Systems integrators who automate machine tending need a mobile manipulator: a battery-powered guided vehicle with a six-axis collaborative arm that carries workpieces between machines and loads them. They fit their own gripper and rack and sell the result as their own cell, so both mounting faces are standard. The vehicle follows the magnetic tape and RFID tags already on their customers' floors, forwards and backwards, among people. Floors are indoor, dry and worn, at 5 to 40 °C. An operator must be able to swap the battery without tools, and no cable may hang outside the arm.

We plan 150 a year at a factory cost of up to €20,000. The maker is a machine builder with sheet-metal, machining, welding, painting and electronics shops, and with suppliers of castings, forgings, mouldings, extrusions, stampings, printed parts, gears and springs.

| Target | Limit |
|---|---|
| Length × width over everything | 1,000 × 650 mm |
| Deck height | 250 mm at most |
| Mass with battery | 110 kg at most |
| Deck load, arm counted in | 200 kg |
| Rack fixing | four M8 threads, 436 × 352 mm |
| Deck clear of the arm | 450 × 500 mm |
| Arm payload | 5 kg, centred 50 mm off the flange |
| Tool flange | ISO 9409-1-50-4-M6 |
| Reach, shoulder axis to wrist centre | 700 mm at least |
| Repeatability | ±0.1 mm |
| Travel speed | 0.8 m/s at least, both ways |
| Turning round | in a 1.2 m aisle |
| Floor | 3° ramps; grip kept over 10 mm hollows |
| Stability | no tipping, empty deck, arm stretched any way with 5 kg |
| Stopping, full load | within 0.5 m; two channels to ISO 13849-1 |
| Running time | 3.5 h at a mean 180 W, 24 V |

**Design reasoning**

**What pulls against what**

Three demands fight each other. The driven wheels need weight on them to stop 200 kg. The castors need weight on them to keep a stretched arm from tipping the deck. And the floor is not flat.

I put the vehicle at 93 kg, 23 of them the arm. That leaves 177 kg, or 1,740 N, for the rack, and about 275 kg rolling with a full gripper. Stopping at 1.2 m/s² from 0.9 m/s takes 0.9² / 2.4 = 0.34 m and asks 275 × 1.2 / 2 = 165 N of each driven wheel.

The tape runs both ways and the aisle is narrow, so two driven wheels stand at mid-length and steer by their difference in speed. A steered wheel at one end would behave differently in reverse and need its own steering drive. With the wheels in the middle, the bumper corners sweep a circle of 0.99 m.

**Keeping two wheels on a worn floor**

Six wheels fixed to the frame lose at once: over a 10 mm hollow a driven wheel hangs. Driven wheels on their own springs, with four castors on the frame, look simple. But 165 N at a friction of 0.55 needs 300 N on each wheel, always, from the springs. Of the empty vehicle's 961 N with a full gripper, that leaves 361 N on the castors. At 206 mm from the centreline they resist 74 N m, and the stretched arm applies 107. The deck would lean.

So each side gets a rocker, a 12 mm steel plate with the driven wheel at one end and the front castor at the other. The body stands on the two rocker pivots and the two rear castors, and load on the deck also loads the wheels. The pivot lies 230 mm ahead of the axle and the front rack threads lie 218 mm ahead, so a load centred between the threads stays behind the pivots. A swing of ±3° gives the wheel 230 × sin 3° = 12 mm each way.

On a twisted floor a pivot can still lose its load, so a preloaded spring presses each driven wheel down. It has 3 mm wire, a 25 mm mean diameter and 8 coils: 6.6 N/mm. It is squeezed from 75 to 55 mm, which gives 132 N, or 21 N m about the pivot. The length of a post fixes the preload, so nobody can overtighten it. More preload would give more grip but would let the arm rock the deck. Going forwards at full load, I estimate 310 N on each driven wheel and 300 N while it brakes, so the stop needs a friction of 0.55.

Each wheel has a 200 W gearmotor of 30 to 1. It gives 0.64 × 30 × 0.9 = 17 N m. The stop takes 165 × 0.09 = 15 N m. A 3° ramp adds 275 × 9.81 × sin 3° × 0.09 / 2 = 6, so a stop as hard downhill would draw briefly on the motor's peak of 45, but at a friction of 0.55 the tyres slip first.

**An arm that carries its own joints**

In the middle of the deck the arm's foot would leave some 320 mm clear on either side. I put it 193 mm behind the middle, which leaves 512 mm ahead of it. Six M8 screws hold it to a 12 mm plate welded between two bulkheads. At the shoulder's peak of 157 N m the worst screw sees 2 × 157 / (6 × 0.069) = 760 N.

The links are 380 and 420 mm long, so the wrist centre reaches 800 mm. The payload then hangs 1.035 m from the shoulder: 51 N m, and with the arm's own weight about 107. Planetary gears are cheaper, but five arc minutes of backlash at 985 mm is 1.4 mm. Strain wave reducers of 100 to 1 avoid that, and a 20-bit encoder on each output resolves 0.006 mm there.

Two axes cross in each of three modules. If all three were shoulder size, at about 8 kg each, the shoulder would have to hold about 160 N m against its rated 140. Three sizes it is:

| Joints | The worse one holds | Rated | Brake × 100 |
|---|---|---|---|
| J1, J2 | 107 N m | 140 | 200 |
| J3, J4 | 52 N m | 64 | 100 |
| J5, J6 | 13.5 N m | 14 | 40 |

Both joints of a module use the same cartridge of reducer, motor, brake and encoders, built and tested on the bench. A crossed roller bearing in the reducer carries the link. A 14 mm tube runs through the cartridge and takes loose single wires, which twist freely where a jacketed cable would not. The controller limits each joint's travel; there are no hard stops.

**What 150 a year and €20,000 allow**

Housings and links are hollow and curved. Dies would spread five tools over 150 sets a year, and milling from solid would turn most of the metal into chips. Sand casting in A356 needs only patterns and core boxes. It asks for 4 mm walls and one core per piece, 1.5° of draft on the links, and milling only at the seats and seams. Caps and lids are printed in PA12 for the same reason. Motor casings, bearing plates and rotor shafts are turned, because their seats must run true.

The chassis is laser-cut S235, bent where needed and welded into a box: a 4 mm floor and bulkheads, a 5 mm top frame and 2 mm skins. The deck is 6 mm aluminium, held by 18 screws. Reducers, motors, brakes, castors, slides and controllers are bought.

**Power, stopping and wiring**

A 24 V, 30 Ah pack holds 720 Wh. It sits in a drawer on the left, which pulls right out of its slides with the pack in it. Its plug mates blind, and a pilot loop opens the contactors before the power poles part. Fingers behind the handle lift the latch.

The stop button and both bumpers open a two-channel relay. Wheels and arm first stop under power; after 1 s, longer than the 0.75 s the stop takes, two contactors in series cut the motors' supply. Wheels and arm never run together, which keeps the battery current within its fuse.

**Order of work**

The frame is welded, its pivot lugs are reamed in line, the skins are welded on, and it is coated. Rockers go in from below, electrics from above, then the drawer and deck. The shoulder is bolted to its foot, the foot to the 12 mm plate, and the links and modules follow outwards while the wires are threaded. Drive boards go in last, under the caps, where service reaches them. Two covers on the right side open on the fuses and the arm's controller.

**Verdicts**

- Size: met, 880 × 576 mm over bumpers, breaker toggle and cover screws.
- Deck height: met, 212 mm.
- Mass: met on the estimate of 93 kg; to be weighed.
- Deck load: the frame is laid out for 1,740 N beside the arm; to be tested. The load's centre must lie between the rack threads.
- Rack threads: met, four M8 at 436 × 352 mm.
- Tool flange: met for threads, pin hole, 31.5 mm recess and 63 mm rim. A plain disc that holds its screws within its face would be 73 mm across, 10 too wide for a tool that centres on the rim. So the rim stands 6 mm high on a 78 mm base, and the screws are sunk into the base outside it.
- Clear deck: met at deck level, 512 × 554 mm, with a shallow tray let into it. From 160 mm up it is missed: the turning shoulder leaves only about 420 mm of that length. The foot must become taller or move back, unless the buyer, still to be asked, lets taller racks stop short of it.
- Payload: met at J1 to J4 and J6 on the estimated masses. Not shown at J5, which has only 4 % in hand: the wrist must be weighed, and J5 needs a larger reducer if it is heavier.
- Reach: met, 800 mm.
- Repeatability: to be tested.
- Speed: met on the level, 0.9 m/s; missed down ramps, 0.6. The driven wheels need more grip there, or the buyer has to agree to 0.6.
- Turning: met, 0.99 m.
- Tape and tags: a guide sensor at each end and a tag reader are fitted; tracking both ways is to be tested.
- Ramps and hollows: torque and the 12 mm of travel suffice; grip to be tested. On a twisted floor one castor runs light, and a driven wheel whose pivot has lost its load keeps less than the spring's 132 N plus its own weight, where the stop needs 300. Whether the other wheel can make up for that without slewing the vehicle must be worked out before release. Downhill at full load, a friction of 0.55 leaves (2 × 165 − 141) / 275 = 0.69 m/s² and a stop of 0.59 m, so a tag ahead of each ramp slows the vehicle to 0.6 m/s, from which it stops in 0.26 m. The handbook has the integrator lay one wherever it is missing. A tag that isn't read leaves the 0.59 m, so a safety-rated speed limit must be added. That is for a load centred on the deck; how far back it may lie is still to be checked, as the driven wheels then carry less.
- Stability: missed. I estimate 28 N m to spare with the arm stretched to the left, where the far front castor just comes free. A hand pressing on the gripper with 28 / (1.035 − 0.206) = 34 N uses that up. Castors and rockers must move outwards, where 37 mm a side are left; how far, and whether ballast must help, has to be worked out. For the arm's own motion, the controller holds J1, J2, J3 and J5, added up, to 1.2 rad/s² and 0.35 rad/s at full sideways reach, since each of them swings the payload. The worst case is J2 alone. The arm's own weight gives (107 − 51) / 9.81 = 5.7 kg m, so its inertia with the payload is at most 5 × 1.035² + 5.7 × 0.985 = 11 kg m², and speeding up takes 13 N m. A brake that closes on a power failure grips with up to 200 N m and may rock the deck, but it meets only 11 × 0.35² / 2 = 0.7 J. With the centre of mass some 0.2 m up, tipping takes 28² / (2 × 961 × 0.2) = 2.0 J. Both limits are to be tested.
- Stopping: missed among people. The stop itself takes 0.34 m on the level plus reaction, to be tested. Both channels are there; their rating is to be assessed. But they act only once a 40 mm bumper touches someone, and the ultrasonic sensors ahead of it are not safety-rated. Safety laser scanners at both ends must stop the vehicle before contact, which adds cost; their places, their free view past the bumpers and their tie to the safety relay have to be worked out.
- Arm among people: not shown. How it senses a touch, and its contact forces to ISO/TS 15066, are still to be settled and measured.
- Running time: 720 / 180 = 4 h from a new, warm pack. Not shown for an aged one at 5 °C: 3.5 h takes 88 % of the 720 Wh, so the pack must grow if less is left.
- Battery swap without tools: met by exchanging the whole drawer, since the pack is screwed into it.
- No outside cables: met up to the tool ring, where the gripper's own cable plugs in.
- Temperature: to be tested.
- Cost: not costed. Sand castings, printed caps, laser-cut sheet and repeated cartridges serve it.

The reducers' hole patterns and the seat of their inner seal still have to be agreed with the supplier.

The model below doesn't have the wider stance, the scanners or the safety-rated speed limit yet, and all three hold up its release. So do the clear deck and the speed down ramps, until they are mended or the buyer agrees to them.

design.py (build123d, millimetres) builds the pieces and their assembly, and ends with product, the parts list, where each made piece names the folder of its shop programs. Its other words: bodies: what moves as one, the first standing still; joins: how the copies of a body hold; joints: a tree, each at 0 in the pose drawn; stops: copies that meet at the end of a range; couples: gears, screws, belts and cables; rolls: how it runs on the floor; springs: their two ends; cables: drawn only; order: each copy with the way it comes from, and how far; show: about six seconds of the product at work; along: threaded on before the wire is fixed; carries: the load of its use; yearly: how many are made in a year; spec: the ratings, loads, sizes and flows of such a product; drives: what moves each axis; tools: tool points with their payload; unit: two parts of one bought reducer or screw. Part 1 of 5:

FILE: design.py
"""Mobile manipulator: a tape-guided, differential-drive chassis with a six-axis, 5 kg collaborative arm.

The front bumper points to -x, the battery door is on the left side (-y).
"""

import functools
import math
from types import SimpleNamespace

from build123d import *


# ---- Threads and fits
PITCH = {2.5: 0.45, 3: 0.5, 4: 0.7, 5: 0.8, 6: 1.0, 8: 1.25, 10: 1.5}
TAP_DRILL = {2.5: 2.05, 3: 2.5, 4: 3.3, 5: 4.2, 6: 5.0, 8: 6.8, 10: 8.5}
CLEARANCE = {2.5: 2.9, 3: 3.4, 4: 4.5, 5: 5.5, 6: 6.6, 8: 9.0, 10: 11.0}
SUNK_HEAD = 2.24  # ISO 10642, times the thread
TAP_RUN_OUT = 3  # pitches of drilled hole under a blind thread
SLIP, PRESS, BOND = 0.04, 0.03, 0.05  # play of a pilot, interference, room for adhesive
LEAD = 0.5  # lead-in chamfer
EDGE_BREAK = 0.3  # on the cut edges of deck, floor, skins and links
WELD_GAP = 0.2
CLINCH = {2.5: (4.2, 6.3, 1.5), 3: (4.2, 6.3, 1.5), 4: (5.4, 7.9, 2)}  # self-clinching nuts: hole, body, height

# ---- Body
BODY_L, BODY_W, CORNER_R = 800, 560, 60
SKIRT_Z, DECK_Z = 32, 212
SKIN_T, DECK_T, DECK_GAP = 2, 6, 0.8
END_X, SIDE_Y = BODY_L / 2, BODY_W / 2
ARCH_R = 98
EDGE_SCREWS = [(x, s * 266) for x in (-180, 0, 180) for s in (-1, 1)] + [
    (e * x, s * y) for x, y in ((387, 106), (374, 254)) for e in (-1, 1) for s in (-1, 1)]
INNER_SCREWS = [(x, s * 153) for x in (-128, 326) for s in (-1, 1)]
INNER_HOLE = 10
LOAD_POINTS = [(e * 218, s * 176) for e in (-1, 1) for s in (-1, 1)]
LOAD_HOLE = 13
WINDOW_Y, WINDOW_L, WINDOW_W, WINDOW_R = 135, 107, 122, 5
WELL_L, WELL_DEPTH, WELL_STEP, WELL_WALL, WELL_R = 84, 32, 20, 3, 6.5
WELL_FLANGE = (WINDOW_L + 22, WINDOW_W + 10, 3)
WELL_SCREWS = [(e * 59, s * 45) for e in (-1, 1) for s in (-1, 1)]
LEDGE_HOLES = [(e * 47.5, s * 50) for e in (-1, 1) for s in (-1, 1)]
LEDGE_HOLE_DEPTH = 2  # blind, so that nothing drips into the drive bay
DECK_THREAD = 3.8

# ---- Frame
FLOOR_T, TOP_T, BULKHEAD_T, ARM_PLATE_T = 4, 5, 4, 12
FLOOR_Z = SKIRT_Z + FLOOR_T
TOP_Z = DECK_Z - DECK_T - TOP_T
FRAME_INSET = SKIN_T + WELD_GAP
MID_X, BAY_X = 100, 313  # inner faces of the middle and end bulkheads
BAY_L = BAY_X - MID_X - BULKHEAD_T
BAY_MID = BAY_X - BAY_L / 2
RAIL_Y = 254  # inner edge of the top frame's side rails
ARM_PLATE_W = 220
TOP_WINDOWS = [(-380, -340, -225, 225), (340, 380, -225, 225), (-310, -143, -RAIL_Y, RAIL_Y), (-97, 97, -RAIL_Y, RAIL_Y),
               (125, 300, 130, RAIL_Y), (125, 300, -RAIL_Y, -130)]
MID_WINDOWS = [(-150, -30, 55, 110), (5, 150, 55, 185)]
END_WINDOWS = [(-110, 110, 50, 112), (5, 245, 135, 188), (-245, -25, 165, 188)]
LOOM_R, TRIM_T, TRIM_LIP = 10, 1.5, 0.6  # the corners of the bulkheads' windows, and their edge trim
TIE_HOLE, MID_TIES = 4, [(y, 191.5) for y in (20, 40, 60)]  # for the ties that carry the loom
END_TIES = [(y, 194.5) for y in (-200, -143, 20, 40, 60, 143, 200)] + [(y, 119) for y in (-45, 95)]
WHEEL_NOTCH_Y = 224
WALL_Y, WALL_Z, WALL_T, WALL_HOLE = -21.5, 110, 8, 20  # the wall that carries the battery socket

# ---- Panel parts
LIGHT_Z, LIGHT_H, LIGHT_END_X, LIGHT_END_Y = 140, 18, 331, 170
LENS_T, LIGHT_LAP = 1.5, 4  # the lens is bonded over a slot that is so much smaller all round
STOP_X, STOP_Z, STOP_W, STOP_H, STOP_DEPTH, STOP_HOLE = -276, 167, 58, 55, 28, 22.3
STOP_TRAVEL, MUSHROOM_D = 4, 40
BUTTON_X, BUTTON_ZS, BUTTON_HOLE = -206, (185, 152.5, 120), 19.2
BREAKER_X, BREAKER_Z, BREAKER_W, BREAKER_H, BREAKER_DEPTH = -149, 153.5, 18, 45, 56
BREAKER_BODY_H, BREAKER_STUD_PITCH, BREAKER_STUD_L = 64, 49, 12  # a panel type, wired to two studs on its back
BREAKER_SCREWS = [(e * 17, s * 13) for e in (-1, 1) for s in (-1, 1)]
BRACKET_H, BRACKET_W, BRACKET_SIDE, BRACKET_LIP = 38, 50, BREAKER_W / 2 + 0.2, 8.5
BRACKET_LIP_H, BRACKET_TAPER = 16, (12, 40)  # it narrows toward its lip, which stays 11 from the live terminals
TERMINAL_D, TERMINAL_T, TERMINAL_REACH, BARREL_D, BARREL_L, BOOT_WALL = 10, 1, 10, 5.6, 20, 1.2
SONAR_Y, SONAR_Z, SONAR_W, SONAR_H, SONAR_T, SONAR_PITCH = 143, 181, 60, 32, 2.5, 25
SONAR_CUT = (46, 20)
SONAR_SCREWS = [(e * 26.5, s * 12.5) for e in (-1, 1) for s in (-1, 1)]
SOUNDER_Z, SOUNDER_D, SOUNDER_H = 182, 46, 15
SERVICE_Y, SERVICE_Z, SERVICE_HOLE = 82, 179, 16.2
ANTENNA_D, ANTENNA_H = 40, SOUNDER_H  # wholly outside the rear skin, and low enough for the bumper to guard it
NMO_D, NMO_PITCH, NMO_H = 1.125 * IN, IN / 18, 4.5  # the antenna's NMO mount, 1 1/8-18
JACK_D, JACK_PITCH, JACK_L, JACK_HOLE = 0.625 * IN, IN / 24, 16, 16.2  # its N-type jack, 5/8-24
CHARGE_Z, CHARGE_SCREWS, CHARGE_POLES, CHARGE_HOLE = 105, [(-52, 0), (52, 0)], [(-24, 0), (24, 0)], 16
BUMPER_L, BUMPER_Z, BUMPER_H, BUMPER_PROUD = 445, 52.5, 35, 40
BUMPER_RAIL = (420, 22, 8, 0.6)  # length, height, thickness, barb
BUMPER_SCREW_YS, BUMPER_LEAD_Y, BUMPER_LEAD_HOLE = (-180, -60, 60, 180), 100, 7
DOOR_X, DOOR_Z, DOOR_W, DOOR_H, DOOR_R, DOOR_GAP = 212, 146, 212, 100, 6, 1
HANDLE_X, HANDLE_Z, HANDLE_L, HANDLE_H, HANDLE_T, HANDLE_SCREW_X = 207, 150, 100, 17, 8, 44
HANDLE_THREAD = 5
GRIP_L, GRIP_H, GRIP_DEPTH, GRIP_WALL, GRIP_FLANGE = 56, 22, 10, 2, 2  # the pocket for the fingertips, behind the handle
HATCH_X, HATCH_Z, HATCH_W, HATCH_H, HATCH_LAP = 210, 147.5, 170, 85, (16, 8)  # on the right side: the fuses in front, the arm's controller and plug behind
HATCH_SCREWS = [(e * (HATCH_W + HATCH_LAP[0]) / 2, s * 30) for e in (-1, 1) for s in (-1, 1)]

# ---- Battery drawer
SLIDE_Z, SLIDE_L, SLIDE_H, SLIDE_T, SLIDE_Y = 140, 250, 35, 12.7, -149
SLIDE_SCREWS = (-95, 95)
DRAWER_W, DRAWER_L, DRAWER_H, DRAWER_Z = BAY_L - 2 * SLIDE_T, 236, 62, 102
BATTERY, BATTERY_Y = (170, 225, 72), -154
BATTERY_SCREWS = [(e * 65, s * 90) for e in (-1, 1) for s in (-1, 1)]
PLUG_Z, PLUG_W, PLUG_H, PLUG_SHORT = 150, 32, 14, 1.5  # the plug stops short of its socket's floor: the buffers take the drawer's blow
SOCKET_SCREWS, SOCKET_FLOAT, SOCKET_FUNNEL, SOCKET_FLOOR, SOCKET_H = [(-30, 0), (30, 0)], 1.5, 3, 8, 18  # it floats and catches 4.5 each way
SHOULDER_D, SHOULDER_L, SHOULDER_THREAD = 8, 10, 11  # ISO 7379
BUFFER_D, BUFFER_L, BUFFERS = 20, WALL_Y - BATTERY_Y - BATTERY[1] / 2, [(-62, 0), (62, 0)]
FUSE_BOX, FUSE_SPOT, FUSE_FOOT, FUSE_SCREWS, FUSE_PITCH = (52, 22, 20), (-50, -24), 3, [(-32, 0), (32, 0)], 30  # behind the socket's wall
# A sprung bolt behind the door catches the skin with two pawls. The fingers lift it as they go behind the handle, and its ramps lift it as the drawer shuts.
LATCH_T, LATCH_LEG, LATCH_BAR, LATCH_TRAVEL, LATCH_CATCH, LATCH_RAMP, LATCH_PLAY = 6, 7, 11, 6, 4, 40, 0.3
LATCH_SPRING = SimpleNamespace(outer=6, wire=0.5, coils=10, free=28, fitted=18, seat=3)

# ---- Running gear
WHEEL_D, WHEEL_Y, TYRE_W, TREADS = 180, 229, 49, 48  # WHEEL_Y: the rim's inner face
AXLE_Z = WHEEL_D / 2
RIM_D, RIM_SEAT_D, RIM_W, RIM_LIP, RIM_WEB = 128, 122, 48, 3, 32
DISH_D, DISH_FLOOR_D = 116, 102
RIM_HOLES, RIM_PCD, RIM_HOLE = 8, 78, 14
HUB_CAP_D, HUB_CAP_T, HUB_CAP_BLEND, HUB_CAP_FOOT = 42, 11, 5, 3  # it flares out to a foot
AXLE_D, KEY_W, KEY_L, KEY_DEPTH, KEYWAY_TO = 20, 6, 22, 3.5, 12.8  # DIN 6885
GEARBOX_W, GEARBOX_PILOT, GEARBOX_PCD, GEARMOTOR_L, GEARBOX_SHAFT = 60, 50, 70, 185, 25
CASTOR_X, CASTOR_Y, CASTOR_H, CASTOR_D, CASTOR_TRAIL, CASTOR_HOLE = 330, 206, 85, 63, 22, 120
CASTOR_SCREWS = [(e * 26, s * 26) for e in (-1, 1) for s in (-1, 1)]
CASTOR_BRACKET, CASTOR_PAD = (76, 128, 6), 76  # length, width, thickness at the rear; the square pad in front
# Each side has a rocker with the drive wheel at one end and the front castor at the other, so the body stands on two pivots and the rear castors.
# The pivots lie ahead of the front load inserts, so no load between the inserts tips the body.
ROCKER_T, ROCKER_RANGE, PIVOT_X, PIVOT_Z = 12, 3, -230, 65
HEAD_HALF, BEAM_Z, BEAM_RISE, NOSE_TOP, NOSE_END, NECK_RUN = 40, (45, 95), (-130, -200), 110, -365, 12
ROCKER_ROOM = 3  # beside it, in floor and bulkheads
BOSS_D, BOSS_L, PIN_D = 30, 50, 12
BUSH_D, BUSH_L, BUSH_FLANGE_D, BUSH_FLANGE = 18, 12, 24, 3
LUG_T, LUG_TOP, LUG_NOSE_Z, LUG_WEB, LUG_PLAY, CLIP_T, CLIP_GROOVE = 6, 100, (102, 130), 16, 0.3, 1.1, 9
GUARD_R, GUARD_FOOT, GUARD_T, CASTOR_GUARD_TOP = 94, 56, 2, 100  # splash guards
GEARBOX_Y, PAD_TOP = CASTOR_Y - ROCKER_T / 2, CASTOR_H + CASTOR_BRACKET[2]
LUG_GAP = BOSS_L + 2 * (BUSH_FLANGE + LUG_PLAY)
PIN_GRIP = LUG_GAP + 2 * LUG_T + 0.4
# A preloaded spring presses each drive wheel down, also where an uneven floor takes the load off its pivot. It stands in a seat on the rocker's inner face,
# round a post on the frame's floor. Its cap is screwed down onto the post, whose length fixes the preload: much more would let the arm rock the deck.
WHEEL_SPRING = SimpleNamespace(outer=28, wire=3, coils=8, free=75, fitted=55, x=-70, play=1)
SEAT_L, SEAT_W, SEAT_T, SEAT_REACH, SEAT_POCKET, SEAT_HOLE = 44, 37, 15, 19, 3, 21  # SEAT_REACH: from the rocker to the spring's axis
SEAT_PILOT_D, SEAT_PILOT_L, SEAT_PILOT_PLAY, SEAT_SCREW_X, SEAT_THREAD = 10, 3, 0.2, 14, 10
SPRING_CAP_D, SPRING_CAP_T, SPRING_CAP_SPIGOT = 30, 5, 4
POST_FLATS, POST_TOP_THREAD, POST_FOOT_THREAD = 13, 28, 14
POST_Y, POST_L = GEARBOX_Y - SEAT_REACH, PIVOT_Z + WHEEL_SPRING.fitted - SPRING_CAP_SPIGOT - FLOOR_Z

# ---- Electrics
TRAY_X, TRAY_L, TRAY_W, TRAY_H, TRAY_T, TRAY_BEND, TRAY_LIFT = -226, 160, 288, 55, 3, 4, 8  # its walls keep the front castors' spray off
TRAY_Z = FLOOR_Z + TRAY_LIFT + TRAY_T
TRAY_POSTS = [(e * 64, s * 110) for e in (-1, 1) for s in (-1, 1)]
ARM_CONTROLLER = SimpleNamespace(size=(120, 120, 80), at=(187, 210, FLOOR_Z))
CONVERTER = SimpleNamespace(size=(120, 90, 65), at=(187, 97, FLOOR_Z))
VEHICLE_CONTROLLER = SimpleNamespace(size=(50, 120, 105), at=(-176, -25, TRAY_Z))
ARM_PLUG, ARM_PLUG_M, ARM_PLUG_H = (30, -30), 20, 22  # on the arm controller's top
DIN_X, DIN_L, DIN_SCREWS = -258, 270, (-100, 100)
DIN_SIZES = {"End clamp": (6, 35), "Safety relay": (22.5, 100), "Logic converter": (22.5, 90), "Charge relay": (17.5, 60), "Terminal block": (20, 45),
             "Precharge relay": (17.5, 60), "Contactor": (36, 70), "Branch fuse": (8.2, 55), "Fuse holder": (27, 62)}  # width, height
DIN_ROW = {"left end": "End clamp", "relay": "Safety relay", "logic": "Logic converter", "charge": "Charge relay", "minus": "Terminal block",
           "precharge": "Precharge relay", "second contactor": "Contactor", "first contactor": "Contactor",
           "left drive fuse": "Branch fuse", "right drive fuse": "Branch fuse", "converter fuse": "Branch fuse", "main fuse": "Fuse holder",
           "logic fuse": "Branch fuse", "arm logic fuse": "Branch fuse", "charge fuse": "Branch fuse", "right end": "End clamp"}  # from left to right
DIN_GAP = 0.25
WHEEL_DRIVE, WHEEL_DRIVE_AT = (30, 120, 75), (-78, 90)
WHEEL_DRIVE_SCREWS = [(0, -48), (0, 48)]
TAPE_X, TAPE_SENSOR, TAPE_PLATE = 360, (26, 170, 20), (44, 210, 2)
TAPE_SCREWS, TAPE_PLATE_SCREWS = [(0, -70), (0, 70)], [(0, -97), (0, 97)]
READER_X, READER, READER_SCREWS = 210, (70, 70, 26), [(0, -44), (0, 44)]

ARM_X, SHOULDER_H, UPPER_ARM_L, FOREARM_L = 193, 220, 380, 420
POSE = SimpleNamespace(j1=7.5, j2=13, j3=74, j5=93, j6=10)
FOOT_D, FOOT_RIM, FOOT_ROOM, FOOT_CLOCK = 155, 36, 112, 20
FOOT_PCD, FOOT_BOLTS, FOOT_POCKET, FOOT_SEAT = 138, 6, 14, 18
FOOT_DOWEL_D, FOOT_DOWEL_HOLE, FOOT_DOWEL_DEPTH, FOOT_CABLE_HOLE = 6, 6.05, 7, 40
FOOT_GAP = 1  # the deck clears the foot, so that it can be lifted and swung aside with the arm in place

# ---- Joint cartridge, along its axis from the housing's seat, outward
CASING_FLANGE, GEAR_SEAT, GEAR_FLANGE_TOP, GEAR_SCREW_SEAT = 4, 7, 15, 11
GAP_RING_L, LINK_FACE, SEAL_SQUEEZE, LIP_INSET = 13, 16, 0.5, 2.5
BEARING_BORE, BEARING_OD, BEARING_W, FRONT_BEARING_Z = 20, 32, 7, -1  # 6804
SEAL_OD, SEAL_W = 28, 4
INNER_SEAL_BORE, INNER_SEAL_OD, INNER_SEAL_W, INNER_SEAL_Z, SHAFT_NOSE_Z = 17, 23, 3, 28, 29  # between the shaft's nose and the reducer's output
WAVE_WASHER_T, CASING_BACK = 1, 9.5
SEAL_Z = FRONT_BEARING_Z + BEARING_W + WAVE_WASHER_T + 1
SHAFT_BORE, SHAFT_SHOULDER, HUB_BORE, RING_BORE, GENERATOR_BORE, GENERATOR_Z = 15, 23.5, 19, 18, 18, (14, 24)
BRAKE_L, ENCODER_LIFT, BOARD_T, SUPPORT_T, SUPPORT_D = 12, 8, 1.6, 4, 55
TAIL_BORE, TAIL_OD, TAIL_SEAT = 17, 23, 22.99  # 6703, in a K7 seat
TUBE_D, TUBE_WALL = 14, 1
STACK_PCD, NOTCH_R, NOTCH_W = 48, 22, 7
BOARD_D, BOARD_HOLE, BOARD_NOTCH_R = 58, 11, 29
SLEEVE_OVERSIZE = 1.025
DOWEL_D, DOWEL_HOLE, DOWEL_DEPTH, SHORT_DOWEL, LONG_DOWEL = 3, 3.05, 5, 10, 20  # they keep each joint's zero
# A drive board's plugs as (x, y, angle), all on the side that faces the cap. The bus comes to the A plugs and goes on from the B plugs, or the other way round.
PLUGS = {"power A": (-3.5, 15, 0), "power B": (-3.5, -15, 180), "signal A": (-15.25, 14.75, 0), "signal B": (-15.25, -14.75, 180),
         "motor": (21.5, 0, 90), "brake": (4.75, 22, 0), "encoders": (2.5, -21.5, 180), "tool": (-4.5, 21.5, 0)}
# Upright plugs, mated; their wires leave straight up, and have 8 or more to turn in. Shoulder and elbow take XT30 and MR30.
# The wrist's cap leaves less room and its motors take less, so its boards carry low XH plugs, with two contacts to each pole.
HEAVY_PLUGS = {"power": SimpleNamespace(body=(10.2, 5.2), tall=18, pins=2, pitch=5, hole=1.9), "motor": SimpleNamespace(body=(12.3, 5.3), tall=18, pins=3, pitch=3.5, hole=1.7)}
LOW_PLUGS = {"power": SimpleNamespace(body=(12.4, 5.8), tall=9.8, pins=4, pitch=2.5, hole=0.95), "motor": SimpleNamespace(body=(17.4, 5.8), tall=9.8, pins=6, pitch=2.5, hole=0.95)}
# In shoulder and elbow each board lies on a heat plate, with a soft pad over its transistors; the plates are screwed to two bosses of the casting.
HEAT_PLATE_T, HEAT_PLATE_HOLE, HEAT_GAP, HEAT_PAD, BRIDGE_X = 3, 15, 3, (10, 34), 13
EAR_X, EAR_R, EAR_ROOT, PILLAR, PILLAR_BOSS, PILLAR_FACE, PILLAR_THREAD = 12, 5.5, 20, (6, 32, 12), 12, 13, 10.5

# ---- Housings, caps and hubs
CAST_WALL, SEAT_RING_L, FLANGE_THREAD = 4, 16, 10.5
CAP_SCREWS = 4
CAP_WALL, CAP_SLANT, CAP_POCKET, CAP_BOSS, CAP_SPIGOT, CAP_GRIP, CAP_THREAD = 2.5, 20, 6.2, 9, 6, 7, 6.5
CAP_RECESS = 1  # the sunk disc in a cap's end
CAP_NOTCH = 7  # from so far past the seam, the screws' pockets are open to the side
HUB_WALL, HUB_PILOT, HUB_BOSS, HUB_HOLE, HUB_EDGE, LID_T, LID_SEAT = 8, 6, 8, 20, 3, 5, 2.5


def joint_size(**sizes):
    """One of the three sizes of two-axis module, with the stations of its cartridges."""
    s = SimpleNamespace(**sizes)
    s.winding_z = FRONT_BEARING_Z - 1
    s.stack_z = s.winding_z - (s.winding_l - s.stack_l) / 2
    s.floor_z = s.winding_z - s.winding_l - 1
    s.back_z = s.floor_z - CASING_BACK
    s.brake_z = s.back_z - BRAKE_L
    s.reader_z = s.brake_z - ENCODER_LIFT - BOARD_T
    s.tail_z = s.reader_z - SUPPORT_T
    if s.ear:
        s.board_level, s.board_pitch = s.boss_level + HEAT_PLATE_T + HEAT_GAP, HEAT_PLATE_T + PILLAR[1]
    else:
        s.board_level, s.board_pitch = s.board_lift - s.tail_z - s.seat_a, BOARD_T + s.board_spacer
    s.casing_d = s.stator_d + 2 * s.casing_wall
    s.lead_r = s.stator_d / 2 - s.rim - 2.5
    s.hub_r = s.radius + 0.5
    s.lid_screw_r = s.hub_r - HUB_WALL - 1.5
    return s


# seat_a: the through barrel's seat from the axes' crossing; seat_b: the branch's; barrel: (radius, place) of the through barrel's outline;
# cap_screw_r: of the screw over the branch, where the cap is narrowest, and of the others;
# ear, boss_level: how far the heat plates' bosses lie to each side of the axes' crossing, and from there toward the cap
SHOULDER = joint_size(name="Shoulder", radius=57, seat_a=86, seat_b=123, blend=30, seam=43, cap_screw_r=(49, 52.5),
                      barrel=[(57, 86), (60.5, 5), (58.5, -42), (49, -76)], plugs=HEAVY_PLUGS, ear=43, boss_level=-1,
                      gear=25, gear_d=110, gear_pcd=102, gear_m=4, gear_screws=8, gear_body_d=92, gear_pilot=60,
                      out_d=76, out_z=44, out_pcd=64, out_m=5, out_screws=8, web=7,
                      stator_d=85, stack_l=23, winding_l=34, gap_d=63, rotor_bore=51, rim=2.2, casing_wall=3.5, brake_d=74, brake_pcd=64)
ELBOW = joint_size(name="Elbow", radius=46.5, seat_a=80, seat_b=98, blend=30, seam=38, cap_screw_r=(40, 43),
                   barrel=[(46.5, 80), (50.5, 5), (48.5, -38), (39, -71)], plugs=HEAVY_PLUGS, ear=34, boss_level=-1,
                   gear=20, gear_d=90, gear_pcd=83, gear_m=3, gear_screws=8, gear_body_d=74, gear_pilot=48,
                   out_d=60, out_z=40.5, out_pcd=50, out_m=4, out_screws=8, web=6,
                   stator_d=70, stack_l=18, winding_l=28, gap_d=51, rotor_bore=40, rim=2, casing_wall=3, brake_d=62, brake_pcd=53)
WRIST = joint_size(name="Wrist", radius=37.5, seat_a=48, seat_b=101, blend=17, seam=33, cap_screw_r=(33.5, 35),
                   barrel=[(37.5, 48), (41, 0), (40.5, -33), (33, -62)], plugs=LOW_PLUGS, ear=None, board_lift=8, board_spacer=23,
                   gear=14, gear_d=70, gear_pcd=63, gear_m=3, gear_screws=6, gear_body_d=55, gear_pilot=40,
                   out_d=44, out_z=35.5, out_pcd=35, out_m=3, out_screws=6, web=6,
                   stator_d=50, stack_l=8, winding_l=16, gap_d=35, rotor_bore=26, rim=1.6, casing_wall=3, brake_d=55, brake_pcd=41)
SIZES = [SHOULDER, SHOULDER, ELBOW, ELBOW, WRIST, WRIST]  # J1 to J6
ON_BRANCH = [True, False, False, True, False, True]

# ---- Links: sections as (x, y, heading, thickness, height, corner radius)
LINK_DRAFT = 1.5
UPPER_ARM_ROWS = [(8, 129, 0, 50, 110, 6), (55, 129, 0, 50, 109, 6), (115, 128, 0, 48, 98, 6), (190, 125, 0, 47, 85, 6),
                  (265, 122, 0, 44, 76, 6), (325, 119, 0, 42, 76, 6), (372, 118, 0, 40, 82, 6)]
FOREARM_ROWS = [(145, -6, -90, 56, 88, 16), (148, -31, -77, 58, 86, 22), (167, -58, -46, 56, 80, 24), (204, -75, -15, 50, 72, 22),
                (255, -81, -2, 44, 66, 17), (310, -83, 0, 41, 63, 14), (365, -84, 0, 39, 63, 13), (412, -85, 0, 38, 66, 12)]
# hubs as (joint size, the housing's seat, length from that seat)
UPPER_ARM_HUBS = [(SHOULDER, Plane((0, SHOULDER.seat_a, 0), (1, 0, 0), (0, 1, 0)), 72),
                  (ELBOW, Plane((UPPER_ARM_L, ELBOW.seat_a, 0), (1, 0, 0), (0, 1, 0)), 62)]
FOREARM_HUBS = [(ELBOW, Plane((ELBOW.seat_b, 0, 0), (0, -1, 0), (1, 0, 0)), 78),
                (WRIST, Plane((FOREARM_L, -WRIST.seat_a, 0), (-1, 0, 0), (0, -1, 0)), 59)]

# ---- Tool end, from J6's seat
TOOL_D, TOOL_BORE, TOOL_PCD, TOOL_RING_Z, TOOL_FLANGE_Z, TOOL_FACE_Z = 78, 58, 69.5, 33, 70.5, 84
TOOL_BAND, TOOL_SEAM_W, TOOL_SEAM_DEPTH = 2.5, 1, 0.4  # the ring's end, and the fine groove that sets it off
TOOL_SEAM_Z = TOOL_FLANGE_Z - TOOL_BAND - TOOL_SEAM_W
TOOL_SPIGOT, TOOL_SCREW_SEAT, TOOL_THREAD = 2, 75, 9.5
ISO_RIM, ISO_RIM_H = 63, 6  # tools may centre on it; the flange's screws are sunk into its base, outside the rim
ISO_PCD, ISO_RECESS, ISO_DEPTH, ISO_PIN, ISO_CLOCK = 50, 31.5, 6, 6, 22.5  # ISO 9409-1-50-4-M6
ISO_THREAD, FLANGE_RELIEF_D, FLANGE_RELIEF = 8, 38, 7
TOOL_BOARD_D, TOOL_BOARD_LIFT, TOOL_BOARD_PCD, TOOL_BOARD_THREAD = 54, 8, 46, 7
TOOL_PLUGS = {"arm": (0, 0, 0), "socket": (0, -17, 0), "buttons": (0, 17, 180)}
PEG_ANGLES, PEG_Z, PEG_D, PEG_L = (247, 293), 41, 6, 10
PAD_ANGLE, PAD_SPAN, PAD_Z, PAD_H, PAD_T, SOCKET_M = 90, 48, 47, 40, 3.5, 8

UP, DOWN = (Align.CENTER, Align.CENTER, Align.MIN), (Align.CENTER, Align.CENTER, Align.MAX)


# ---- Features that many pieces share
def polar(r, degrees):
    return r * math.cos(math.radians(degrees)), r * math.sin(math.radians(degrees))


def bolt_circle(pcd, count, start=0):
    return [polar(pcd / 2, start + 360 * k / count) for k in range(count)]


def shifted(spots, x, y):
    return [(x + u, y + v) for u, v in spots]


def outline(points, plane=Plane.XY):
    with BuildSketch(plane) as sketch:
        Polygon(*points, align=None)
    return sketch.sketch


def turned(points):
    """A solid of revolution about z, from its half section as (radius, z)."""
    with BuildPart() as part:
        revolve(outline(points, Plane.XZ), Axis.Z)
    return part.part


def ring(outside, inside, z0, z1):
    return turned([(inside / 2, z0), (outside / 2, z0), (outside / 2, z1), (inside / 2, z1)])


def holes(spots, d, top, depth, plane=Plane.XY):
    """Sinks round holes into the part being built, from the level top of the plane against its normal."""
    with Locations(*[plane.location * Pos(x, y, top) for x, y in spots]):
        Cylinder(d / 2, depth, align=DOWN, mode=Mode.SUBTRACT)


def tapped(spots, m, top, depth, plane=Plane.XY, run_out=TAP_RUN_OUT):
    holes(spots, m, top, depth, plane)
    holes(spots, TAP_DRILL[m], top, depth + run_out * PITCH[m], plane)


def countersunk(spots, m, top, depth, plane=Plane.XY, hole=None):
    holes(spots, hole or CLEARANCE[m], top, depth, plane)
    with Locations(*[plane.location * Pos(x, y, top) for x, y in spots]):
        Cone(0, SUNK_HEAD * m / 2, SUNK_HEAD * m / 2, align=DOWN, mode=Mode.SUBTRACT)


def circles(spots, d):
    """Cuts round holes out of the sketch being built."""
    with Locations(*spots):
        Circle(d / 2, mode=Mode.SUBTRACT)


def windows(boxes, radius):
    """Cuts openings (x0, x1, y0, y1) out of the sketch being built."""
    for x0, x1, y0, y1 in boxes:
        with Locations(((x0 + x1) / 2, (y0 + y1) / 2)):
            RectangleRounded(x1 - x0, y1 - y0, radius, mode=Mode.SUBTRACT)


def block(length, width, z0, z1, at=(0, 0), mode=Mode.ADD):
    with Locations((*at, z0)):
        Box(length, width, z1 - z0, align=UP, mode=mode)


def plate(blank, thickness, threads=()):
    """A laser-cut blank with the holes (spots, diameter) that are drilled, reamed or tapped through it."""
    with BuildPart() as part:
        extrude(blank, thickness)
        for spots, m in threads:
            holes(spots, m, thickness, thickness)
    return part.part


def strip(points, radius, thickness):
    """The section of a bent sheet: points run along its left face, and the metal lies to their right."""
    ways = [(Vector(b) - Vector(a)).normalized() for a, b in zip(points, points[1:])]
    rights = [Vector(w.Y, -w.X) for w in ways]
    steps = [rights[0], *(a + b for a, b in zip(rights, rights[1:])), rights[-1]]
    other = [Vector(p) + step * thickness for p, step in zip(points, steps)]
    with BuildSketch() as section:
        Polygon(*[(p.X, p.Y) for p in other], *points[::-1], align=None)
        corners = []
        for k in range(1, len(points) - 1):
            inner, outer = (Vector(points[k]), other[k])[::1 if ways[k - 1].cross(ways[k]).Z > 0 else -1]
            corners += [(inner, radius), (outer, radius + thickness)]
        for corner, r in corners:
            fillet(section.vertices().sort_by_distance(corner)[0], r)
    return section.sketch


UNDER = Plane.XY.rotated((180, 0, 0))  # for features that are cut from below; y and z change sign


def from_below(spots):
    return [(x, -y) for x, y in spots]


# ---- Joint cartridge
def flange_spots(s):
    return bolt_circle(s.gear_pcd, s.gear_screws)


def keeper_spots(s):
    """The two screws that keep a cartridge together on the bench."""
    return bolt_circle(s.gear_pcd, 2, 180 / s.gear_screws)


def output_spots(s):
    return bolt_circle(s.out_pcd, s.out_screws)


def flange_dowel(s):
    return [polar(s.gear_pcd / 2, -180 / s.gear_screws)]


def output_dowel(s):
    return [polar(s.out_pcd / 2, 180 / s.out_screws)]


def brake_spots(s):
    return bolt_circle(s.brake_pcd, 3, 30)


STACK_SPOTS = bolt_circle(STACK_PCD, 3, 60)
BRAKE_THREAD, LEAD_HOLE = 6, 6


def casing_section(s):
    """Outside and inside of the motor casing, each from the flange to the back.

    The rear bearing is the fixed one: the brake's face holds its outer ring to the casing's shoulder, and the brake's hub its inner ring to the shaft's."""
    r, mouth, bore, room = (s.casing_d - SLIP) / 2, (s.stator_d + 1) / 2, (s.stator_d + BOND) / 2, s.stator_d / 2 - s.rim + 1
    shoulder, seat = s.stack_z - s.stack_l, s.back_z + BEARING_W
    outside = [(s.gear_d / 2 - 0.2, CASING_FLANGE), (s.gear_d / 2 - 0.2, 0), (r, 0), (r, s.back_z + 1), (r - 1, s.back_z)]
    inside = [(mouth + LEAD, CASING_FLANGE), (mouth, CASING_FLANGE - LEAD), (mouth, s.winding_z), (bore, s.winding_z - 1), (bore, shoulder),
              (room, shoulder), (room, s.floor_z), (SEAL_OD / 2, s.floor_z), (SEAL_OD / 2, seat),
              (BEARING_OD / 2, seat), (BEARING_OD / 2, s.back_z + LEAD), (BEARING_OD / 2 + LEAD, s.back_z)]
    return outside, inside


def motor_casing(s):
    outside, inside = casing_section(s)
    with BuildPart() as casing:
        add(turned(inside + outside[::-1]))
        holes(flange_spots(s), CLEARANCE[s.gear_m], CASING_FLANGE, CASING_FLANGE)
        holes(flange_dowel(s), CLEARANCE[DOWEL_D], CASING_FLANGE, CASING_FLANGE)
        holes(keeper_spots(s), 3, CASING_FLANGE, CASING_FLANGE)
        holes([(s.lead_r, 0)], LEAD_HOLE, s.floor_z, CASING_BACK)
        tapped(from_below(brake_spots(s)), 3, -s.back_z, BRAKE_THREAD, UNDER)
    return casing.part


def bearing_plate_section(s):
    """Outside and inside of the bearing plate, each from the reducer's side to the motor's. The front bearing floats on its wave washer."""
    front, pilot, spigot = SEAL_Z + SEAL_W, (s.gear_pilot - SLIP) / 2, (s.stator_d + 1 - SLIP) / 2
    rim, back, seat = s.gear_d / 2 - 0.2, FRONT_BEARING_Z, FRONT_BEARING_Z + BEARING_W + WAVE_WASHER_T
    outside = [(pilot - LEAD, front), (pilot, front - LEAD), (pilot, GEAR_SEAT), (rim, GEAR_SEAT), (rim, CASING_FLANGE),
               (spigot, CASING_FLANGE), (spigot, back + LEAD), (spigot - LEAD, back)]
    inside = [(SEAL_OD / 2 + LEAD, front), (SEAL_OD / 2, front - LEAD), (SEAL_OD / 2, seat), (BEARING_OD / 2, seat),
              (BEARING_OD / 2, back + LEAD), (BEARING_OD / 2 + LEAD, back)]
    return outside, inside


def bearing_plate(s):
    outside, inside = bearing_plate_section(s)
    with BuildPart() as part:
        add(turned(inside + outside[::-1]))
        holes(flange_spots(s), CLEARANCE[s.gear_m], GEAR_SEAT, GEAR_SEAT - CASING_FLANGE)
        holes(keeper_spots(s) + flange_dowel(s), CLEARANCE[3], GEAR_SEAT, GEAR_SEAT - CASING_FLANGE)
    return part.part


def shaft_steps(s):
    """(diameter, from, to, ground) from the inner seal's track to the encoder ring's seat."""
    nose, hub, journal = GENERATOR_BORE + PRESS, HUB_BORE + PRESS, BEARING_BORE + 0.01
    marks = [SHAFT_NOSE_Z, GENERATOR_Z[1], GENERATOR_Z[0], FRONT_BEARING_Z, s.stack_z + 2, s.stack_z, s.stack_z - s.stack_l, s.back_z + BEARING_W,
             s.back_z + 0.3, s.brake_z - 1, s.brake_z - 4]
    diameters = [INNER_SEAL_BORE, nose, journal, SHAFT_SHOULDER, s.rotor_bore + 3, s.rotor_bore - BOND, SHAFT_SHOULDER, journal, hub, RING_BORE - BOND]
    return [(d, a, b, d in (INNER_SEAL_BORE, nose, hub, journal)) for d, a, b in zip(diameters, marks, marks[1:])]


def shaft_section(s, stock=0.0):
    """The shaft's outside from nose to tail, with a lead-in on each seat; stock is what grinding takes off a side."""
    steps, points = shaft_steps(s), []
    radii = [0, *(d / 2 + stock * ground for d, _, _, ground in steps), 0]
    for (_, top, bottom, _), before, r, after in zip(steps, radii, radii[1:], radii[2:]):
        if r > before:  # a small step is all chamfer
            points += [(r - LEAD, top)] * (r - before > 0.9) + [(r, top - LEAD)]
        else:
            points.append((r, top))
        points += [(r, bottom + LEAD)] + [(r - LEAD, bottom)] * (r - after > 0.9) if r > after else [(r, bottom)]
    return points


def rotor_shaft(s):
    outside = shaft_section(s)
    with BuildPart() as shaft:
        add(turned([(SHAFT_BORE / 2, outside[0][1]), (SHAFT_BORE / 2, outside[-1][1]), *outside[::-1]]))
    return shaft.part


def tube_span(s):
    return s.tail_z - 0.4, s.out_z - 1


def output_tube(s):
    return ring(TUBE_D, TUBE_D - 2 * TUBE_WALL, *tube_span(s))


def gap_ring_section(s):
    """Outside and inside, each from the housing's seat."""
    r, bore = s.hub_r, s.gear_d / 2 + BOND
    return [(r - LEAD, 0), (r, LEAD), (r, GAP_RING_L - LEAD), (r - LEAD, GAP_RING_L)], [(bore + LEAD, 0), (bore, LEAD), (bore, GAP_RING_L)]


def gap_ring(s):
    """Centred and bonded on the reducer's flange, and bedded on the housing's seat in flange sealant."""
    outside, inside = gap_ring_section(s)
    with BuildPart() as part:
        add(turned(outside + inside[::-1]))
    return part.part


def lead_notches(angles, r=NOTCH_R):
    """Cuts the notches that the motor, brake and encoder leads pass through out of the sketch being built."""
    for angle in angles:
        with Locations(Rot(0, 0, angle) * Pos(r + 10, 0)):
            SlotCenterToCenter(20, NOTCH_W, mode=Mode.SUBTRACT)


def tube_support_blank():
    with BuildSketch() as blank:
        Circle(SUPPORT_D / 2)
        circles([(0, 0)], TAIL_OD - 1)
        lead_notches((0, 120, 240))
    return blank.sketch


def make_tube_support():
    return plate(tube_support_blank(), SUPPORT_T, [([(0, 0)], TAIL_SEAT), (STACK_SPOTS, CLEARANCE[3])])


def drive_board_blank():
    with BuildSketch() as blank:
        Circle(BOARD_D / 2)
        circles([(0, 0)], BOARD_HOLE)
        lead_notches((0, 120, 240), BOARD_NOTCH_R)
    return blank.sketch


def drive_board(plugs):
    with BuildPart() as board:
        extrude(drive_board_blank(), BOARD_T)
        holes(STACK_SPOTS, 3.2, BOARD_T, BOARD_T)
        for place in ("power A", "power B", "motor"):
            (x, y, angle), kind = PLUGS[place], plugs[place.split()[0]]
            holes(shifted([polar((k - (kind.pins - 1) / 2) * kind.pitch, angle) for k in range(kind.pins)], x, y), kind.hole, BOARD_T, BOARD_T)
    return board.part


def make_drive_board():
    return drive_board(HEAVY_PLUGS)


def ear_spots(s):
    return [(EAR_X, -s.ear), (EAR_X, s.ear)]


def heat_plate_blank(s):
    """The board's outline with two ears, and windows under the plugs' pins."""
    half = [(EAR_R, -s.ear), (EAR_ROOT / 2, -BOARD_D / 4), (EAR_ROOT / 2, BOARD_D / 4), (EAR_R, s.ear)]
    with BuildSketch() as blank:
        add(drive_board_blank())
        Polygon(*shifted(half + [(-x, y) for x, y in half[::-1]], EAR_X, 0), align=None)
        with Locations(*ear_spots(s)):
            Circle(EAR_R)
        circles(ear_spots(s), CLEARANCE[PILLAR[0]])
        circles([(0, 0)], HEAT_PLATE_HOLE)
        for x, y, angle in (PLUGS[place] for place in ("power A", "power B")):
            with Locations((x, y)):
                SlotOverall(12, 6, angle, mode=Mode.SUBTRACT)
        windows([(BRIDGE_X + HEAT_PAD[0] / 2, BOARD_D, -7, 7)], 2)
    return blank.sketch


def heat_plate(s):
    return plate(heat_plate_blank(s), HEAT_PLATE_T, [(STACK_SPOTS, CLINCH[3][0])])


# ---- Bought parts of a cartridge
def plug(kind):
    """Socket and plug together, on the board's face."""
    with BuildPart() as part:
        Box(*kind.body, kind.tall, align=UP)
        chamfer(part.edges().filter_by(Axis.Z), 1)
    return part.part


def make_thermal_pad():
    """It fills the gap under the board, and the transistors press a third of the way into it."""
    with BuildPart() as pad:
        Box(*HEAT_PAD, HEAT_GAP, align=UP)
    return pad.part


# The reducers are open units of the full-length, high-torque series, whose wave generator sits on the motor's own shaft and passes their pilot bore.
# Their hole patterns and the inner seal's seat are to be confirmed with their maker, and their teeth are left off
def reducer_housing(s):
    bore, body, pilot, end = s.out_d / 2 + 0.1, s.gear_body_d / 2, s.gear_pilot / 2, s.out_z - HUB_PILOT - 1
    with BuildPart() as part:
        add(turned([(pilot, GEAR_SEAT), (s.gear_d / 2, GEAR_SEAT), (s.gear_d / 2, GEAR_FLANGE_TOP), (body, GEAR_FLANGE_TOP),
                    (body, end), (bore, end), (bore, GENERATOR_Z[0] - 0.5), (pilot, GENERATOR_Z[0] - 0.5)]))
        for spots, m in ((flange_spots(s), s.gear_m), (keeper_spots(s), 3)):
            holes(spots, CLEARANCE[m], GEAR_FLANGE_TOP, GEAR_FLANGE_TOP - GEAR_SEAT)
            holes(spots, 1.5 * m + 1.4, GEAR_FLANGE_TOP, GEAR_FLANGE_TOP - GEAR_SCREW_SEAT)
        holes(flange_dowel(s), DOWEL_HOLE, GEAR_FLANGE_TOP, GEAR_FLANGE_TOP - GEAR_SEAT)
    return part.part


def generator_r(s):
    return (s.out_pcd - s.out_m) / 2 - 2


def reducer_output(s):
    r, cup, seat, lip = (s.out_d - SLIP) / 2, generator_r(s) + 0.2, (TUBE_D + BOND) / 2, TUBE_D / 2 - TUBE_WALL
    relief, seal, floor = INNER_SEAL_BORE / 2 + 1, INNER_SEAL_OD / 2, GENERATOR_Z[1] + 0.5
    with BuildPart() as part:
        add(turned([(cup, GENERATOR_Z[0]), (r, GENERATOR_Z[0]), (r, s.out_z - LEAD), (r - LEAD, s.out_z), (lip, s.out_z), (lip, s.out_z - 1),
                    (seat, s.out_z - 1), (seat, SHAFT_NOSE_Z + 0.5), (relief, SHAFT_NOSE_Z + 0.5), (relief, INNER_SEAL_Z), (seal, INNER_SEAL_Z),
                    (seal, floor + LEAD), (seal + LEAD, floor), (cup, floor)]))
        holes(output_spots(s), s.out_m, s.out_z, 2.2 * s.out_m)
        holes(output_dowel(s), DOWEL_HOLE, s.out_z, DOWEL_DEPTH + 1)
    return part.part


def wave_generator(s):
    return ring(2 * generator_r(s), GENERATOR_BORE, *GENERATOR_Z)


def stator(s):
    with BuildPart() as part:
        add(ring(s.stator_d, s.gap_d, s.stack_z - s.stack_l, s.stack_z))
        add(ring(s.stator_d - 2 * s.rim, s.gap_d + 1, s.winding_z - s.winding_l, s.winding_z))
    return part.part


def rotor(s):
    return ring(s.gap_d - 1.2, s.rotor_bore, s.stack_z - s.stack_l, s.stack_z)


def brake_body(s):
    disc = s.brake_pcd / 2 - 2.5
    with BuildPart() as part:
        add(turned([(disc, s.back_z - 1.8), (disc, s.back_z - 4.2), (13, s.back_z - 4.2), (13, s.brake_z), (s.brake_d / 2, s.brake_z),
                    (s.brake_d / 2, s.back_z), (SEAL_OD / 2, s.back_z), (SEAL_OD / 2, s.back_z - 1.8)]))
        holes(brake_spots(s), 3.2, s.back_z, BRAKE_L)
        holes(brake_spots(s), 6, s.brake_z + 1, 1)
        holes(STACK_SPOTS, 3, s.brake_z + 7, 7)
        with BuildSketch(Plane.XY.offset(s.brake_z)):
            with Locations((s.lead_r + 10, 0)):
                SlotCenterToCenter(20, LEAD_HOLE)
        extrude(amount=BRAKE_L, mode=Mode.SUBTRACT)
    return part.part


def brake_disc(s):
    with BuildPart() as part:
        add(ring(SHAFT_SHOULDER, HUB_BORE, s.back_z - 1, s.back_z))
        add(ring(25, HUB_BORE, s.back_z - 8, s.back_z - 1))
        add(ring(s.brake_pcd - 6, HUB_BORE, s.back_z - 4, s.back_z - 2))
    return part.part


def gap_seal(s):
    """Bonded to the gap ring. Its lip leans away from the hub's cast edge, and is drawn free: the link's milled face presses it back by a seventh of its height."""
    inside, outside, track = s.gear_d / 2 + 0.1, s.hub_r - LEAD, s.hub_r - LIP_INSET
    root, tip = GAP_RING_L + 1.5, LINK_FACE + SEAL_SQUEEZE
    return turned([(inside, GAP_RING_L), (outside, GAP_RING_L), (outside, root + 0.4), (track, tip), (track - 0.5, tip - 0.2), (outside - 1.1, root + 0.2), (inside, root)])


def sleeve(hole, wall, z0, z1):
    """A rubber liner for a cable's hole, drawn free; its end lips are left off."""
    return ring(hole * SLEEVE_OVERSIZE, hole - 2 * wall, z0, z1)


def make_lead_sleeve():
    return sleeve(LEAD_HOLE, 0.6, 0, CASING_BACK)


def make_hub_grommet():
    return sleeve(HUB_HOLE, 2.5, 0, SHOULDER.web)


def inner_ring(bore, outside, width):
    pitch, middle = (bore + outside) / 4, width / 2
    land, groove = pitch - 0.18 * (outside - bore) / 2, pitch - 0.25 * (outside - bore) / 2
    return turned([(bore / 2, 0), (land, 0), (land, middle - 0.8), (groove, middle - 0.8), (groove, middle + 0.8), (land, middle + 0.8), (land, width), (bore / 2, width)])


def outer_ring(bore, outside, width):
    """With its row of balls, which runs in the inner ring's groove."""
    pitch, middle = (bore + outside) / 4, width / 2
    land, balls = pitch - 0.14 * (outside - bore) / 2, pitch - 0.25 * (outside - bore) / 2 + 0.02
    return turned([(outside / 2, 0), (land, 0), (land, middle - 0.78), (balls, middle - 0.78), (balls, middle + 0.78), (land, middle + 0.78), (land, width), (outside / 2, width)])


ROTOR_BEARING, TAIL_BEARING = (BEARING_BORE, BEARING_OD, BEARING_W), (TAIL_BORE, TAIL_OD, SUPPORT_T)

def make_wave_washer():
    """The room that it fills when it is pressed to half its free height."""
    return ring(BEARING_OD - 0.4, 27, 0, WAVE_WASHER_T)


def shaft_seal(bore, outside, width):
    """Its back lies on z = 0, and its open side faces the grease."""
    r, rim, h = bore / 2, outside / 2, (outside - bore) / 2
    return turned([(rim, 0), (rim, width), (r + 0.6 * h, width), (r + 0.6 * h, 0.3 * width), (r + 0.3 * h, 0.3 * width), (r + 0.2 * h, 0.8 * width), (r, 0.7 * width), (r + 0.3, 0)])


def make_motor_encoder_ring():
    return turned([(RING_BORE / 2, -1), (RING_BORE / 2, -4), (13, -4), (13, -7), (16.5, -7), (16.5, -1)])


def make_output_encoder_ring():
    """Its hub runs in the tail bearing."""
    bore, hub, end = (TUBE_D + BOND) / 2, (TAIL_BORE - BOND) / 2, -ENCODER_LIFT - BOARD_T - SUPPORT_T
    return turned([(bore, -4.5), (bore, end), (hub, end), (hub, -7), (12, -7), (12, -4.5)])


def make_encoder_reader():
    with BuildPart() as part:
        with BuildSketch():
            Circle(SUPPORT_D / 2)
            circles([(0, 0)], TAIL_BORE + 3)
            circles(STACK_SPOTS, 3.2)
            lead_notches((0, 120, 240))
        extrude(amount=BOARD_T)
        for y in (-14.8, 11.2):
            block(5, 2, BOARD_T, BOARD_T + 0.6, (0, y))
    return part.part


# ---- Module housings: the through barrel's seat faces +y, the branch's +x
def seat_plane(s, branch):
    """Where a cartridge sits in its housing; its motor lead lies on the plane's x."""
    if branch:
        return Plane((s.seat_b, 0, 0), (0, -1, 0), (1, 0, 0))
    x, z = polar(1, 120)
    return Plane((0, s.seat_a, 0), (x, 0, z), (0, 1, 0))


def seam_plane(s):
    """The slanted seam between housing and cap; its normal points to the cap."""
    return Plane((0, -s.seam, 0), (0, 0, 1), (*polar(1, 270 - CAP_SLANT), 0))


CAP_SIDE = Plane.XZ  # its normal points along the through barrel to the cap; its x and y are the housing's x and z


def cap_screws(s):
    """Each screw's spot, and the level of its spot face, on CAP_SIDE."""
    spots = [polar(s.cap_screw_r[k > 0], 360 * k / CAP_SCREWS) for k in range(CAP_SCREWS)]
    return [((x, z), s.seam + x * math.tan(math.radians(CAP_SLANT)) - 2.2) for x, z in spots]


@functools.cache
def module_body(name, wall=0.0):
    """The outside of housing and cap in one, run on past both seats; with wall, the room inside."""
    s = next(s for s in SIZES if s.name == name)
    past = 25
    curve = [(r - wall, y) for r, y in s.barrel]
    curve = [(s.radius - wall, s.seat_a + past), *curve[:-1], (curve[-1][0] + 0.4 * wall, curve[-1][1] + wall)]
    with BuildPart() as body:
        with BuildSketch():
            with BuildLine():
                Spline(*curve)
                Polyline(curve[-1], (0, curve[-1][1]), (0, curve[0][1]), curve[0])
            make_face()
        revolve(axis=Axis.Y, revolution_arc=360)
        add(body.part.rotate(Axis.Y, 180), mode=Mode.REPLACE)
        with BuildSketch(Plane.YZ):
            Circle(s.radius - wall)
        extrude(amount=s.seat_b + past)
        fillet([edge for edge in body.edges(Select.LAST) if edge.geom_type == GeomType.BSPLINE], s.blend + wall)
    return body.part


def housing_core(s, stock=0.0):
    """The room in the casting, between the seat rings and round the cap's bosses; stock stays in the two bores."""
    with BuildPart() as core:
        add(module_body(s.name, CAST_WALL))
        bore, ease = s.casing_d / 2 - stock, 6 * stock / (s.radius - 1 - s.casing_d / 2)
        for branch in (False, True):
            seat_ring = turned([(bore, 40), (bore, -SEAT_RING_L + 2 + ease), (s.radius - 1, -SEAT_RING_L - 4), (s.radius + 9, -SEAT_RING_L + 6), (s.radius + 9, 40)])
            add(seat_plane(s, branch).location * seat_ring, mode=Mode.SUBTRACT)
        for (x, z), level in cap_screws(s):
            boss = turned([(0, -17), (CAP_BOSS / 2, -12), (CAP_BOSS / 2, 12), (0, 12)])
            add(CAP_SIDE.location * Pos(x, z, level) * boss, mode=Mode.SUBTRACT)
        (x, z), level = cap_screws(s)[0]
        with Locations(CAP_SIDE.location * Pos(x + CAP_BOSS, z, level)):  # a rib ties the boss over the branch to the wall
            Box(2 * CAP_BOSS, CAP_BOSS - 2, 20, mode=Mode.SUBTRACT)
        for x, z in ear_spots(s) if s.ear else []:  # the heat plates' bosses, each on a rib from the wall
            at = CAP_SIDE.location * Pos(x, z, s.boss_level)
            add(at * turned([(0, -19), (PILLAR_BOSS / 2, -15), (PILLAR_BOSS / 2, 2), (0, 2)]), mode=Mode.SUBTRACT)
            with Locations(at * Pos(0, math.copysign(10, z), -1)):
                Box(PILLAR_BOSS - 4, 20, 13, align=DOWN, mode=Mode.SUBTRACT)
    return core.part


def housing(s):
    with BuildPart() as part:
        add(module_body(s.name))
        add(housing_core(s), mode=Mode.SUBTRACT)
        split(bisect_by=seam_plane(s), keep=Keep.BOTTOM)
        for branch in (False, True):
            seat = seat_plane(s, branch)
            split(bisect_by=seat, keep=Keep.BOTTOM)
            with Locations(seat):
                Cone(s.casing_d / 2 - 1, s.casing_d / 2 + LEAD, LEAD + 1, align=DOWN, mode=Mode.SUBTRACT)
            tapped(flange_spots(s), s.gear_m, 0, FLANGE_THREAD, seat)
            holes(flange_dowel(s), DOWEL_D, 0, DOWEL_DEPTH + 1.5, seat)
        for spot, level in cap_screws(s):
            holes([spot], CAP_SPIGOT, level + 5, 5, CAP_SIDE)
            tapped([spot], 3, level, CAP_THREAD, CAP_SIDE)
        if s.ear:
            holes(ear_spots(s), PILLAR_FACE, s.boss_level + 3, 3, CAP_SIDE)
            tapped(ear_spots(s), PILLAR[0], s.boss_level, PILLAR_THREAD, CAP_SIDE)
    return part.part


def outward_slot(spot, width, level):
    """Round a cap's screw, and from there out through the cap's side."""
    with BuildSketch(CAP_SIDE.offset(level)) as slot:
        with Locations(Pos(*spot) * Rot(0, 0, math.degrees(math.atan2(spot[1], spot[0]))) * Pos(CAP_BOSS, 0)):
            SlotCenterToCenter(2 * CAP_BOSS, width)
    return slot.sketch


def module_cap(s):
    """Each screw's boss runs into the wall, and its pocket opens to the side where the wall round it is still over 1 thick."""
    face_r, end = s.barrel[-1][0], -s.barrel[-1][1]
    with BuildPart() as room:
        add(module_body(s.name, CAP_WALL))
        for spot, level in cap_screws(s):
            extrude(outward_slot(spot, CAP_BOSS + 0.6, level - 5), end, mode=Mode.SUBTRACT)
    with BuildPart() as cap:
        add(module_body(s.name))
        add(room.part, mode=Mode.SUBTRACT)
        split(bisect_by=seam_plane(s), keep=Keep.TOP)
        add(CAP_SIDE.location * turned([(face_r - 3.5, end), (face_r + 5, end - 5), (face_r + 5, end)]), mode=Mode.SUBTRACT)
        add(CAP_SIDE.location * turned([(0, end - CAP_RECESS), (face_r - 8.4, end - CAP_RECESS), (face_r - 8, end), (0, end)]), mode=Mode.SUBTRACT)
        for spot, level in cap_screws(s):
            add(CAP_SIDE.location * Pos(*spot) * ring(CAP_SPIGOT - 0.4, 0, level, level + 5))
            holes([spot], CLEARANCE[3], end, end - level, CAP_SIDE)
            holes([spot], CAP_POCKET, end, end - level - CAP_GRIP, CAP_SIDE)
            extrude(outward_slot(spot, CAP_POCKET, max(level + CAP_GRIP, s.seam + CAP_NOTCH)), end, mode=Mode.SUBTRACT)
    return cap.part


# ---- Links
def link_section(x, y, heading, thickness, height, radius, wall):
    half, top = thickness / 2 - wall, height / 2 - wall
    edge = half - top * math.tan(math.radians(LINK_DRAFT))
    with BuildSketch(Plane((x, y, 0), (*polar(1, heading + 90), 0), (*polar(1, heading), 0))) as section:
        Polygon((half, 0), (edge, top), (-edge, top), (-half, 0), (-edge, -top), (edge, -top), align=None)
        fillet([v for v in section.vertices() if abs(v.Y) > 1], max(radius - wall, 3))
    return section.sketch


def link_beam(rows, wall=0.0):
    with BuildPart() as beam:
        loft([link_section(*row, wall) for row in rows])
    return beam.part


def lid_spots(s):
    return [(0, -s.lid_screw_r), (0, s.lid_screw_r)]


def hub_recess(s):
    """The machined room for the reducer's nose, as (radius, z) from the link's face inward."""
    body, pilot, step = s.gear_body_d / 2 + 1, s.out_d / 2, s.out_z - HUB_PILOT
    return [(body, LINK_FACE), (body, step), (pilot + LEAD, step), (pilot, step + LEAD), (pilot, s.out_z)]
